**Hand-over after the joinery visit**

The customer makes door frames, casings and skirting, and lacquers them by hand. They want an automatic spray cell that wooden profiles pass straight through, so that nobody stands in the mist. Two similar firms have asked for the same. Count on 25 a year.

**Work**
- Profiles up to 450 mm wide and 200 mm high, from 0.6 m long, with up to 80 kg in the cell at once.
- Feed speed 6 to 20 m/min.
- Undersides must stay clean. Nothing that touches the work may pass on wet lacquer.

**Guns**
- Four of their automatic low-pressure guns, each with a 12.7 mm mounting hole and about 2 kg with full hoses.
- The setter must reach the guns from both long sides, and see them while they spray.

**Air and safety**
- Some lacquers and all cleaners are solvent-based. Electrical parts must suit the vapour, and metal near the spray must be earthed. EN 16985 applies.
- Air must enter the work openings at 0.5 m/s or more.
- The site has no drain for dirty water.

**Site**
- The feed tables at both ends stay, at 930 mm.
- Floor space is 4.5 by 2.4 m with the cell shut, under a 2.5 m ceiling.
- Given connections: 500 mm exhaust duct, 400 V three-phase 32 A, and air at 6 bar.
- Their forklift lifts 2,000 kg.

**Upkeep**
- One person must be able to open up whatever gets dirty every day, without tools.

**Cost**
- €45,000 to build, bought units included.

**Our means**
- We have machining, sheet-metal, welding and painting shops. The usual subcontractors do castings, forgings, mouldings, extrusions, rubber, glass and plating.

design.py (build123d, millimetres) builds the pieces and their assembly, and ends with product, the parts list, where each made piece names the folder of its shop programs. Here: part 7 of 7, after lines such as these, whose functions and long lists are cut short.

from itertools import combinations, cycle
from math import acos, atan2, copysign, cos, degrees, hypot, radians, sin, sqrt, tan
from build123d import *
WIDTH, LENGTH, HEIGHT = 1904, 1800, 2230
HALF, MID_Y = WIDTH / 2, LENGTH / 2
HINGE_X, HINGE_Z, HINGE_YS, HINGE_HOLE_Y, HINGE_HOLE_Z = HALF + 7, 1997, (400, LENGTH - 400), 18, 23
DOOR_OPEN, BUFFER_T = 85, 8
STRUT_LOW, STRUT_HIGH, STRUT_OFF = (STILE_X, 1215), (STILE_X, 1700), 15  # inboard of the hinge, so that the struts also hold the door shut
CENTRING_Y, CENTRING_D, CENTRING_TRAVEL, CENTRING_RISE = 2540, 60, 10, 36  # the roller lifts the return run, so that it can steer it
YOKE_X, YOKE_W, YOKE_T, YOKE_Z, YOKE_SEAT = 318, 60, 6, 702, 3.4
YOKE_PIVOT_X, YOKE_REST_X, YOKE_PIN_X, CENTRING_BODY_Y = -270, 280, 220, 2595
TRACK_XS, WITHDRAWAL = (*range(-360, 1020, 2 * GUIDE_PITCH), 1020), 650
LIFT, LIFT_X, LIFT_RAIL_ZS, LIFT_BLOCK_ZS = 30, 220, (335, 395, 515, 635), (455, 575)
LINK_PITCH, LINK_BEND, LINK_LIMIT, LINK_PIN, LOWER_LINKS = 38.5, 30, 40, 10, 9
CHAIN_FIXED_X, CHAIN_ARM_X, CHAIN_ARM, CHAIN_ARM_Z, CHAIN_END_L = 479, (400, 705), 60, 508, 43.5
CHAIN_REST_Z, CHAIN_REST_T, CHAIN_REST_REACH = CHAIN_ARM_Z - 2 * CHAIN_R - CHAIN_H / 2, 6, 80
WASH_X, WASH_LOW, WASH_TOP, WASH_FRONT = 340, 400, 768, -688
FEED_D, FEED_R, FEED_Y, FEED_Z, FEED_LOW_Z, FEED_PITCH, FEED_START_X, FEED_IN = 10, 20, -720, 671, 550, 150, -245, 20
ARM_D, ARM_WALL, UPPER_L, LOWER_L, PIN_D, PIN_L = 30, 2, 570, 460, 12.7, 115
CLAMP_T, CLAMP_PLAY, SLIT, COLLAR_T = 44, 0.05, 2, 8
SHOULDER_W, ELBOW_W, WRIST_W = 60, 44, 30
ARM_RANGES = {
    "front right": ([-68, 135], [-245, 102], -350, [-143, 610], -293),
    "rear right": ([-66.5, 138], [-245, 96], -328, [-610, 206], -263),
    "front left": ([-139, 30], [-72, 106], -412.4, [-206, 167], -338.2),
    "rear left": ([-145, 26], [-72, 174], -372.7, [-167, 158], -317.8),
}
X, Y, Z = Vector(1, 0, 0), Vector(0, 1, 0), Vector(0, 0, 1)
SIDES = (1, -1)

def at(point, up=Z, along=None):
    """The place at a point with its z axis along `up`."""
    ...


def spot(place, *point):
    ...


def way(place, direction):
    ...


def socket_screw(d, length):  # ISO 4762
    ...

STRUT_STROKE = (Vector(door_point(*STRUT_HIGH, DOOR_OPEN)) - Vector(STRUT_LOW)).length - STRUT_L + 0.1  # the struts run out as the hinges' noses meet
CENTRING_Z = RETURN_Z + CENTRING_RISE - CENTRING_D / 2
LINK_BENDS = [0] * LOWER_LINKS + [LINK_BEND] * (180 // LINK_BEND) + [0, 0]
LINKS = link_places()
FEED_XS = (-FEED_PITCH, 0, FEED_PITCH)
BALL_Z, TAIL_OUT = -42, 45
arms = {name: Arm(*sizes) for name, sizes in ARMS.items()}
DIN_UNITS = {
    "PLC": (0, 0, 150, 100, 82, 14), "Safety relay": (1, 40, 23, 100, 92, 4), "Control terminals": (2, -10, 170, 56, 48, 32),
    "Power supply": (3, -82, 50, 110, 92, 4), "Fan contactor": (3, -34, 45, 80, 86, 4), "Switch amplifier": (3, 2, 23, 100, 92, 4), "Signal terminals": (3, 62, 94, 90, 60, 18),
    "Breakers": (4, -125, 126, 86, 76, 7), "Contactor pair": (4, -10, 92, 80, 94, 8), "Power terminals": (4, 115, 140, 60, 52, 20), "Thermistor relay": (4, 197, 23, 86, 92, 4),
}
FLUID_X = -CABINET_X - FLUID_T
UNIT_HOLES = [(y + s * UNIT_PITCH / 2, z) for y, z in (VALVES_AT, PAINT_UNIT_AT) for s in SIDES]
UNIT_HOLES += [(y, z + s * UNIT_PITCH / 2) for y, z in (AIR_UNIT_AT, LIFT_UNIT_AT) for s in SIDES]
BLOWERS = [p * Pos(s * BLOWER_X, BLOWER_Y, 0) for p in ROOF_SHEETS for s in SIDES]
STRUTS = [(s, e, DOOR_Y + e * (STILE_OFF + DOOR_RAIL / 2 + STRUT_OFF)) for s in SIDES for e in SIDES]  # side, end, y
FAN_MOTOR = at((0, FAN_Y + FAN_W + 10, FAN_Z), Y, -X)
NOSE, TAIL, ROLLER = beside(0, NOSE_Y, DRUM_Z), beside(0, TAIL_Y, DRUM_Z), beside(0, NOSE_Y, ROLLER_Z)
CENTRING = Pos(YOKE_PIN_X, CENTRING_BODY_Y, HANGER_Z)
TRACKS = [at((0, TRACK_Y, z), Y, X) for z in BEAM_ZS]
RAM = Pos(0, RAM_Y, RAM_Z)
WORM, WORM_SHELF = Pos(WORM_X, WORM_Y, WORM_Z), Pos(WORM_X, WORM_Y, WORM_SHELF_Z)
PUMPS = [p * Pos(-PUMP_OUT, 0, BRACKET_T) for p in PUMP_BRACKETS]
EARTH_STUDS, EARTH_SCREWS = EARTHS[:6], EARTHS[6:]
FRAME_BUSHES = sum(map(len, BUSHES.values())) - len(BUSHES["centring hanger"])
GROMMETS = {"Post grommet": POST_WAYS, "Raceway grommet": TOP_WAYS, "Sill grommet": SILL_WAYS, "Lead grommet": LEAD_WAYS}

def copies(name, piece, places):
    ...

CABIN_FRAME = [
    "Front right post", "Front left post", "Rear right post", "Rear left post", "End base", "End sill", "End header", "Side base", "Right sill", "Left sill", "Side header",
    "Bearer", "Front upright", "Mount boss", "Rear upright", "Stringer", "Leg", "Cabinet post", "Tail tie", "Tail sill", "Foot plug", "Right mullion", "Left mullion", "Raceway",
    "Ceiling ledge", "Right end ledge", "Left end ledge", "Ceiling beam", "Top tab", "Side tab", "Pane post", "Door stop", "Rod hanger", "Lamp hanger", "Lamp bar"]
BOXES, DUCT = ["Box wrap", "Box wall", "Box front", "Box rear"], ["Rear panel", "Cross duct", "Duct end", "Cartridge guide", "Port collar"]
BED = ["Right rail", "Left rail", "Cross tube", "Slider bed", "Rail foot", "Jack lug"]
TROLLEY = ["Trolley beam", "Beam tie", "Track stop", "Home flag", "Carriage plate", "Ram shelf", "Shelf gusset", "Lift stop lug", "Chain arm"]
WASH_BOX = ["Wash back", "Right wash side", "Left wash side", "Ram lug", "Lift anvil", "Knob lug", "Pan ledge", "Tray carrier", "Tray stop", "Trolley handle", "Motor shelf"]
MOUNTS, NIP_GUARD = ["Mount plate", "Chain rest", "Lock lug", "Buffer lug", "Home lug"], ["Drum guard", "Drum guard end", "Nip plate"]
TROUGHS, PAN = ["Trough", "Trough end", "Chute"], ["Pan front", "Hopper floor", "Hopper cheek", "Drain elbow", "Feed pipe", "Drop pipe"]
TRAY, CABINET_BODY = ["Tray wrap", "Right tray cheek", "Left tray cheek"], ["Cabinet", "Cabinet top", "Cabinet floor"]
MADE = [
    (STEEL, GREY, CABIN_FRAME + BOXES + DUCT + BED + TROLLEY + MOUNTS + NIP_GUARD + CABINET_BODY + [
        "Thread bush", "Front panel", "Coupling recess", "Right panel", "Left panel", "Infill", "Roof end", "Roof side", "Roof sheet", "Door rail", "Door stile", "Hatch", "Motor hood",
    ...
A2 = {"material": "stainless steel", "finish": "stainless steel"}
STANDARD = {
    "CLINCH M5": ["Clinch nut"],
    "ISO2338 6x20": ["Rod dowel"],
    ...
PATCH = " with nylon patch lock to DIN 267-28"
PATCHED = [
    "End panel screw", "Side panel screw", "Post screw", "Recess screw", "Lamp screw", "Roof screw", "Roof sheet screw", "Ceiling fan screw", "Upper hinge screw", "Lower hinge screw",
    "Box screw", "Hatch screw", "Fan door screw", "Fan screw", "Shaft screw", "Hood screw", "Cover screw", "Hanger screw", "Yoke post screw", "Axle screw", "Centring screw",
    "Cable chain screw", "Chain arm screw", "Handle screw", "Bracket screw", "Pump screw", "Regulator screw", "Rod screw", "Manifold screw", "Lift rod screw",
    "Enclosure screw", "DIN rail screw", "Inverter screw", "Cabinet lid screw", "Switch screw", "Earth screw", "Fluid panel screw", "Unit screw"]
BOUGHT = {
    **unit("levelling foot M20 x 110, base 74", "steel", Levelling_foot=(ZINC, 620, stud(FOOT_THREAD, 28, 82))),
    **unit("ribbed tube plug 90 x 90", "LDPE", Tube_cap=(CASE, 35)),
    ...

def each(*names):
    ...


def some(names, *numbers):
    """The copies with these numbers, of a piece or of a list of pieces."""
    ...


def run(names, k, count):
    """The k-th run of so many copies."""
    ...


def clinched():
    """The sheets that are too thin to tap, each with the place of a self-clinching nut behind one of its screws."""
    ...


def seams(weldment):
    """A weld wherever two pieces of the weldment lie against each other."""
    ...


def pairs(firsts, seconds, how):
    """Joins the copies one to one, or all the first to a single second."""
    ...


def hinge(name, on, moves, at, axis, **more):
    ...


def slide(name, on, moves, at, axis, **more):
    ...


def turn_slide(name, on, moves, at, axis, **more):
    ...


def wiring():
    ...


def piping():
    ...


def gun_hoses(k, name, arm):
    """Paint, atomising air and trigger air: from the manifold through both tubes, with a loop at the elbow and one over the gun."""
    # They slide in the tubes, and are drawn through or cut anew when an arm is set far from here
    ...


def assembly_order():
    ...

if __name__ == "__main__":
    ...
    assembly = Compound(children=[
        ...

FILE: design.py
        *copies("Unit screw", socket_screw(6, 10), [at((FLUID_X - 3, y, z), -X) for y, z in UNIT_HOLES]),  # Unit screw
    ])

    drum_parts = ["Drum disc", "Drum bearing insert", "Drum set screw"]
    bodies = {
        "frame": ["Front right post-1"],
        "drive drum": each("Drive shell", "Drive shaft", "Lagging", "Drive key", "Belt gearbox output", "Shaft washer", "Shaft screw") + run(drum_parts, 2, 2),
        "nose drum": each("Nose shell", "Nose shaft", "Encoder hub", "Encoder set screw") + run(drum_parts, 1, 2),
        "centring rod": each("Centring rod"), "yoke": each("Yoke", "Centring axle", "Axle screw"), "centring roller": each("Centring roller"),
        "trolley": each(*TROLLEY, "Beam cap", "Track rail", "Track rail screw", "Lift rail", "Lift rail screw", "Lift cylinder", "Lift cylinder screw", "Lift stop screw", "Lift stop nut", "Moving chain end", "Chain arm screw"),
        "wash box": each(
            *WASH_BOX, *TROUGHS, *PAN, *TRAY, "Lift block", "Lift block screw", "Lift rod", "Lift rod screw", "Roller bearing", "Roller bearing screw", "Roller chain", "Worm gearbox", "Roller motor",
            "Guard spacer", "Rear chain guard", "Front chain guard", "Guard screw", "Worm gearbox washer", "Worm gearbox nut", "Nozzle seal", "Suction seal", "Pipe gland",
            "Worm gearbox screw", "Blade bar", "Scraper blade", "Wiper blade", "Clamp strip", "Blade screw", "Bar screw", "Nozzle", "Nozzle nut", "Hose ferrule", "Pipe tee", "Lower handle foot",
            "Handle grip", "Upper handle foot", "Handle seal", "Handle screw", "Suction fitting", "Suction nut")
        + some(["Pump bracket", "Pump", "Regulator", "Regulator knob"], 1) + run(["Bracket screw", "Regulator screw"], 1, 2) + run(["Pump screw", "Star knob"], 1, 4),
        "worm output": ["Worm output-1", *some(["Sprocket", "Sprocket set screw"], 2)],
        "wash roller": each("Roller shell", "Roller shaft", "Roller disc", "Shaft seal", "Roller bearing insert", "Roller set screw", "Sprocket key") + some(["Sprocket", "Sprocket set screw"], 1),
        "impeller": each("Fan impeller"), "valve plug": each("Change over handle"),
    }
    joints = [
        hinge("belt", "frame", "drive drum", TAIL.position, X),
        hinge("nose drum", "frame", "nose drum", NOSE.position, X),
        slide("centring", "frame", "centring rod", spot(CENTRING, 0, 0, 28), Y, range=[-CENTRING_TRAVEL, CENTRING_TRAVEL]),
        hinge("yoke", "frame", "yoke", (YOKE_PIVOT_X, CENTRING_Y, YOKE_Z), Z, range=[-1.2, 1.2]),
        hinge("centring roller", "yoke", "centring roller", (0, CENTRING_Y, CENTRING_Z), X),
        slide("withdrawal", "frame", "trolley", TRACKS[1].position, X, range=[-WITHDRAWAL, 0], after={"lift": -LIFT}, holds_by=["Star knob-5", "Trolley beam-2"]),
        slide("lift", "trolley", "wash box", RAM.position, Z, range=[-LIFT, 0]),
        hinge("roller drive", "wash box", "worm output", WORM.position, X),
        hinge("wash roller", "wash box", "wash roller", ROLLER.position, X),
        hinge("exhaust fan", "frame", "impeller", FAN_MOTOR.position, -Y),
        hinge("paint or solvent", "frame", "valve plug", spot(PUMPS[1], 0, 0, BALL_Z), X, holds_by=each("Change over handle", "Change over valve")),
    ]
    stops = [
        {"joint": "withdrawal", "at": -WITHDRAWAL, "between": ["Track stop-1", "Track buffer-1"]}, {"joint": "withdrawal", "at": 0, "between": ["Track stop-2", "Track buffer-2"]},
        {"joint": "lift", "at": -LIFT, "between": ["Lift rod-1", "Lift cylinder-1"]}, {"joint": "lift", "at": 0, "between": ["Roller shell-1", "Belt-1"]},
        *[{"joint": "centring", "at": s * CENTRING_TRAVEL, "between": ["Centring rod-1", "Centring cylinder-1"]} for s in SIDES],
    ]
    loops = [{"between": ["yoke", "centring rod"], "at": [YOKE_PIN_X, CENTRING_Y, YOKE_Z + YOKE_T / 2], "axis": [*Z], "type": "slot", "along": [*X]}]
    drives = [
        {"joint": "belt", "by": ["Belt gearbox-1", "Belt gearbox output-1"], "rated": 115, "peak": 170, "speed": 341},  # 25 m/min
        {"joint": "roller drive", "by": ["Worm gearbox-1", "Worm output-1"], "rated": 32, "peak": 48, "speed": 210},
        {"joint": "lift", "by": ["Lift cylinder-1", "Lift rod-1"], "rated": 1750, "peak": 1750, "speed": 10},  # 3.5 bar: the filled box, the blades, and about 250 N on the roller
        {"joint": "centring", "by": ["Centring cylinder-1", "Centring rod-1"], "rated": 370, "peak": 410, "speed": 20},
        {"joint": "exhaust fan", "by": ["Fan motor-1", "Fan impeller-1"], "rated": 36, "peak": 54, "speed": 8700},
    ]
    for k, (place, bend) in enumerate(zip(LINKS[:-1], LINK_BENDS), 1):
        bodies[f"link {k}"] = some("Outer chain link" if k % 2 else "Inner chain link", (k + 1) // 2)
        back = 3 if place.position.X > CHAIN_FIXED_X + CHAIN_REST_REACH else 0  # play, where no shelf lies under it
        joints.append(hinge(f"chain {k}", f"link {k - 1}" if k > 1 else "frame", f"link {k}", place.position, -Y, range=[-bend - back, LINK_LIMIT - bend], limp=True))
    loops.append({"between": [f"link {len(LINKS) - 1}", "trolley"], "at": [*LINKS[-1].position], "axis": [*Y]})
    for k, place in enumerate(BLOWERS, 1):
        bodies[f"ceiling rotor {k}"] = some("Ceiling fan rotor", k)
        joints.append(hinge(f"ceiling fan {k}", "frame", f"ceiling rotor {k}", place.position, Z))
        drives.append({"joint": f"ceiling fan {k}", "by": some(["Ceiling fan frame", "Ceiling fan rotor"], k), "rated": 0.9, "peak": 1.3, "speed": 8200})

    for k, (s, door) in enumerate(zip(SIDES, ("right door", "left door")), 1):
        bodies[door] = some(["Door rail", "Door pane", "Door handle", "Door grip"], k) + run(["Door stile", "Door handle washer", "Door handle screw", "Lower hinge leaf", "Upper strut screw"], k, 2)
        bodies[door] += run("Lower hinge screw", k, 4) + run(["Door pane seat", "Door pane washer", "Door pane screw"], k, 6)
        joints.append(hinge(door, "frame", door, (s * HINGE_X, MID_Y, HINGE_Z), Y * -s, range=[0, DOOR_OPEN], holds_by="hand"))  # its gas struts hold it open and shut
        stops.append({"joint": door, "at": 0, "between": [f"Door stile-{2 * k - 1}", f"Door buffer-{k}"]})
        stops.append({"joint": door, "at": DOOR_OPEN, "between": some(["Lower hinge leaf", "Upper hinge leaf"], 2 * k)})
    for k, (s, e, y) in enumerate(STRUTS, 1):
        low, high = Vector(s * STRUT_LOW[0], y, STRUT_LOW[1]), Vector(s * STRUT_HIGH[0], y, STRUT_HIGH[1])
        bodies[f"strut rod {k}"], bodies[f"strut tube {k}"] = some("Strut rod", k), some("Strut tube", k)
        joints.append(hinge(f"strut swing {k}", "frame", f"strut rod {k}", low, Y * s, range=[-5, 30]))
        joints.append(slide(f"strut stroke {k}", f"strut rod {k}", f"strut tube {k}", high, (high - low).normalized(), range=[-4, STRUT_STROKE]))
        loops.append({"between": [f"strut tube {k}", "right door" if s > 0 else "left door"], "at": [*high], "axis": [*Y]})

    tools = []
    for k, (name, arm) in enumerate(arms.items(), 1):
        upper, slider, lower, wrist, gun = (f"{name} {link}" for link in ("upper arm", "elbow block", "forearm", "wrist", "gun"))
        below, (swing, bend, inward, along, up) = k + len(arms), ARM_RANGES[name]
        down = LOWER_L - arm.top - arm.drop - COLLAR_T - WRIST_W / 2
        bodies[upper] = some(["Shoulder clamp", "Upper tube screw", "Upper tube", "Tube collar", "Collar set screw"], k) + run("Shoulder screw", k, 2) + run("Tube bush", 2 * k - 1, 2)
        bodies[slider] = some("Elbow clamp", k)
        bodies[lower] = some("Elbow clamp", below) + some(["Elbow bolt", "Elbow nut", "Lower tube"], k) + some(["Tube collar", "Collar set screw"], below, below + len(arms)) + run("Tube bush", 2 * k, 2)
        bodies[wrist], bodies[gun] = some(["Gun clamp", "Tilt screw", "Swivel screw"], k), some(["Gun pin", "Spray gun", "Gun set screw"], k)
        joints += [
            turn_slide(f"{name} shoulder", "frame", upper, arm.shoulder.position, Y, range={"turn": swing, "slide": along}, holds_by=[f"Shoulder clamp-{k}", "Roof rod-1"]),
            slide(f"{name} reach", upper, slider, spot(arm.upper, 0, 0, arm.stub + arm.reach), way(arm.upper, Z), range=[inward, UPPER_L - arm.stub - arm.reach - COLLAR_T - ELBOW_W / 2], holds_by=some(["Elbow clamp", "Upper tube"], k)),
            hinge(f"{name} elbow", slider, lower, arm.elbow.position, Y, range=bend, holds_by=some("Elbow clamp", below, k)),
            turn_slide(f"{name} swivel", lower, wrist, spot(arm.lower, 0, 0, arm.top + arm.drop), way(arm.lower, Z), range={"slide": [up, down]}, holds_by=some(["Gun clamp", "Lower tube"], k)),
            hinge(f"{name} tilt", wrist, gun, arm.wrist.position, Y, holds_by=some(["Gun pin", "Gun clamp"], k)),
        ]
        stops.append({"joint": f"{name} swivel.slide", "at": down, "between": [f"Gun clamp-{k}", f"Tube collar-{below + len(arms)}"]})
        tools.append({"on": f"Spray gun-{k}", "at": [*spot(arm.gun, 100, 0, 16)], "payload_kg": 1.1})

    weldments = [each(*CABIN_FRAME) + each("Thread bush")[:FRAME_BUSHES], each(*BED, "Plate nut") + each("Thread bush")[FRAME_BUSHES:]]
    weldments += [each(*names) for names in (BOXES, DUCT, TROLLEY, WASH_BOX, TROUGHS, TRAY, CABINET_BODY, PAN[:4], MOUNTS, NIP_GUARD)]
    weldments += [each(*names) for names in (["Front panel", "Coupling recess"], ["Door rail", "Door stile"], ["Roller shell", "Roller shaft", "Roller disc"])]
    weldments += [each("Nose shell", "Nose shaft", "Drive shell", "Drive shaft", "Drum disc")]
    joins = [
        *[seam for weldment in weldments for seam in seams(weldment)],  # MIG on the painted steel, TIG on stainless
        *pairs(each("Feed pipe", "Drop pipe"), each("Pan front"), "weld"),
        *pairs(each("Pipe tee"), each("Feed pipe"), "solder"), *pairs(each("Pipe tee"), each("Drop pipe"), "solder"), *pairs(each("Pipe gland"), each("Drop pipe", "Feed pipe"), "solder"),  # silver brazed by torch
        *pairs(each("Hose ferrule"), each("Drain elbow"), "crimp"),
        *pairs(each("Lagging", "Warning strip", "Door buffer", "Port seal", "Fan seal"), each("Drive shell", "End pane", "Door stop", "Box rear", "Cross duct"), "glue"),
        *pairs(each("Ceiling grid"), 3 * ["Ceiling ledge-1"] + 3 * ["Ceiling ledge-2"], "rests"), *pairs(each("Ceiling grid"), ["Ceiling beam-1"], "rests"), *pairs(each("Ceiling mat"), each("Ceiling grid"), "rests"),
        *pairs(each("Wing tray"), each("Box wrap"), "rests"), *pairs(each("Wing tray"), each("Box wall"), "rests"), *pairs(each("Pleated filter"), each("Wing tray"), "rests"),
        *pairs(each("Tray carrier"), each("Tray wrap"), "rests"),
        *pairs(each("Door prop"), each("Right sill", "Left sill"), "rests"),
        *pairs(each("Rod dowel"), each("Rod hanger"), "press"),
        *pairs(each("Shaft seal"), each("Roller shaft"), "press"),  # stretched on, to throw solvent off before it reaches the side plate's slot
        *pairs(each("Shoulder clamp"), each("Upper tube"), "clamp"), *pairs(run("Elbow clamp", 2, len(arms)), each("Lower tube"), "clamp"),
        *[[f"{name}-1", each("Control rail", "Power rail")[sizes[0]], "snap"] for name, sizes in DIN_UNITS.items()],
        *pairs(each("Tube cap"), ["Tail sill-1", "Tail sill-1", *each("Cabinet post")], "press"), *pairs(each("Beam cap"), each("Trolley beam"), "press"),
        *pairs(each("Tube bush"), [f"{tube} tube-{k}" for k in range(1, len(arms) + 1) for tube in ("Upper", "Upper", "Lower", "Lower")], "press"),
        *pairs(each("Clinch nut"), [sheet for sheet, _ in clinched()], "press"), *pairs(each("Earth stud"), [sheet for sheet, _ in EARTH_STUDS], "press"),
        *[join for name, ways in GROMMETS.items() for join in pairs(each(name), [wall for wall, _ in ways], "snap")],
        *pairs(each("Touch screen", "Push button"), each("Enclosure lid"), "snap"),  # drawn tight from behind by their own clamps
        *pairs(each("Panel grommet", "Enclosure grommet", "Filter fan"), each("Front panel", "Enclosure", "Cabinet"), "snap"), *pairs(each("Switch grommet", "Blanking plug"), each("Front panel"), "snap"),
    ]

    settings = {"front right": (-8, -40, 14, 15, 25), "rear right": (-8, -30, -6, -15, 45), "front left": (-12, -60, 6, 15, -25), "rear left": (-16, -40, -8, -15, -25)}
    aims = {f"{name} {joint}": value for name, values in settings.items() for joint, value in zip(("shoulder.turn", "reach", "elbow", "swivel.turn", "tilt"), values)}
    fans = {drive["joint"]: 1440 for drive in drives if "fan" in drive["joint"]}

    def rolled(n):
        bends = LINK_BENDS[n:] + [0] * n
        return {"withdrawal": -2 * n * LINK_PITCH, **{f"chain {k + 1}": bends[k] - LINK_BENDS[k] for k in range(len(LINKS) - 2) if k != LOWER_LINKS // 2}}

    product = {
        "name": "Through-feed spray cell for wooden profiles",
        "yearly": 25,
        "pieces": {
            **{name: {"folder": name.lower().replace(" ", "_"), "material": material, "finish": finish, **({"flexible": True} if name == "Scraper blade" else {})} for material, finish, names in MADE for name in names},
            **{name: {"bought": size + PATCH * (name in PATCHED), **(A2 if size.startswith("ISO") and name != "Rod screw" else {})} for size, names in STANDARD.items() for name in names},
            **BOUGHT,
        },
        "bodies": bodies, "joins": joins, "joints": joints, "stops": stops, "loops": loops, "drives": drives, "tools": tools,
        "couples": [
            {"follows": "nose drum", "drive": "belt", "between": ["Nose shell-1", "Lagging-1"], "belt": "Belt-1"},
            {"follows": "wash roller", "drive": "roller drive", "between": ["Sprocket-1", "Sprocket-2"], "belt": "Roller chain-1"},
            {"follows": "centring roller", "drive": "belt", "between": ["Centring roller-1", "Lagging-1"], "belt": "Belt-1", "crossed": True},
        ],
        "bends": [["Scraper blade-1", "Belt-1"]],
        "carries": [{"on": each("Slider bed"), "newtons": 1000}],
        # Mains, 400 V 3-phase 50 Hz 32 A: inlet > main switch > breakers; the earth core of every cable ends on the earth terminals.
        #   Cabinet, enclosure and both lids have an earth stud and wire each, and so have frame, conveyor, motor hood and wing trays; the cleaner is earthed through its motor cable's core
        #   20 A breaker > fan inverter 13 A > fan motor 11 A (4G2.5); the fan runs on after a stop
        #   6 A breaker > both safety contactors > belt inverter 2.5 A > belt motor 1.9 A (4G1.5), and roller inverter 1.3 A > roller motor 0.6 A (4G0.75 and a screened pair)
        #   the roller motor's thermistors > that pair > thermistor relay, whose contact lies in series with the safety contactors' coils
        # 230 V 10 A: one phase > power terminals > lamp 0.2 A, the cabinet's filter fan 0.1 A, the power supply, and fan contactor > four ceiling fans 3.2 A.
        # 24 V 5 A: power supply > signal terminals > switch amplifier, thermistor relay, valve island, and through the control cable (32 screened cores, 24 V only) > control terminals > PLC, touch screen, push buttons, safety relay.
        #   switch amplifier, Ex i: two door switches, the trolley's home switch
        #   safety relay inputs: three stop buttons, both door switches; outputs: both safety contactors, the air dump valve, and the supply of the fan contactor's coil
        #   the flow switch has one contact in series with the fan contactor's coil and the atomising and trigger valves, so that nothing blows or sprays without exhaust
        #   PLC inputs: encoder (counter), flow switch, home switch; output: fan contactor; RS-485: the three inverters, with their enable leads, and the valve island
        #   valve island: lift (up only with the trolley home), solvent pump, centring, four gun triggers, paint pump, two spare, and the leads to dump valve and atomising valve;
        #   its inputs take the edge sensor
        # The site's air, paint and solvent come to the fluid panel, out of the trolley's way; the couplings in the front panel only give air to hand tools
        "cables": wiring() + piping() + [line for k, (name, arm) in enumerate(arms.items()) for line in gun_hoses(k, name, arm)],
        "order": assembly_order(),
        "show": [
            {"move": {"right door": DOOR_OPEN}, "seconds": 0.8},
            {"move": aims, "seconds": 1.2},
            {"move": {"right door": 0}, "seconds": 0.6},
            {"move": {"belt": 720, "roller drive": 450, "centring": CENTRING_TRAVEL, **fans}, "seconds": 2.2, "steady": True},
            {"move": {"lift": -LIFT}, "seconds": 0.4},
            *[{"move": rolled(n), "seconds": 0.15, "steady": True} for n in range(1, LOWER_LINKS)],
        ],
        "spec": {
            "size": [3950, None, HEIGHT], "grams": 1800000, "volts": 400, "watts": 7750,
            "flows": [{"of": "solvent", "bar": 2, "in": [FEED_START_X + 15, FEED_Y, FEED_Z], "out": [x, WASH_FRONT + FEED_IN - 15, FEED_LOW_Z], "bore": 4} for x in FEED_XS],
        },
    }
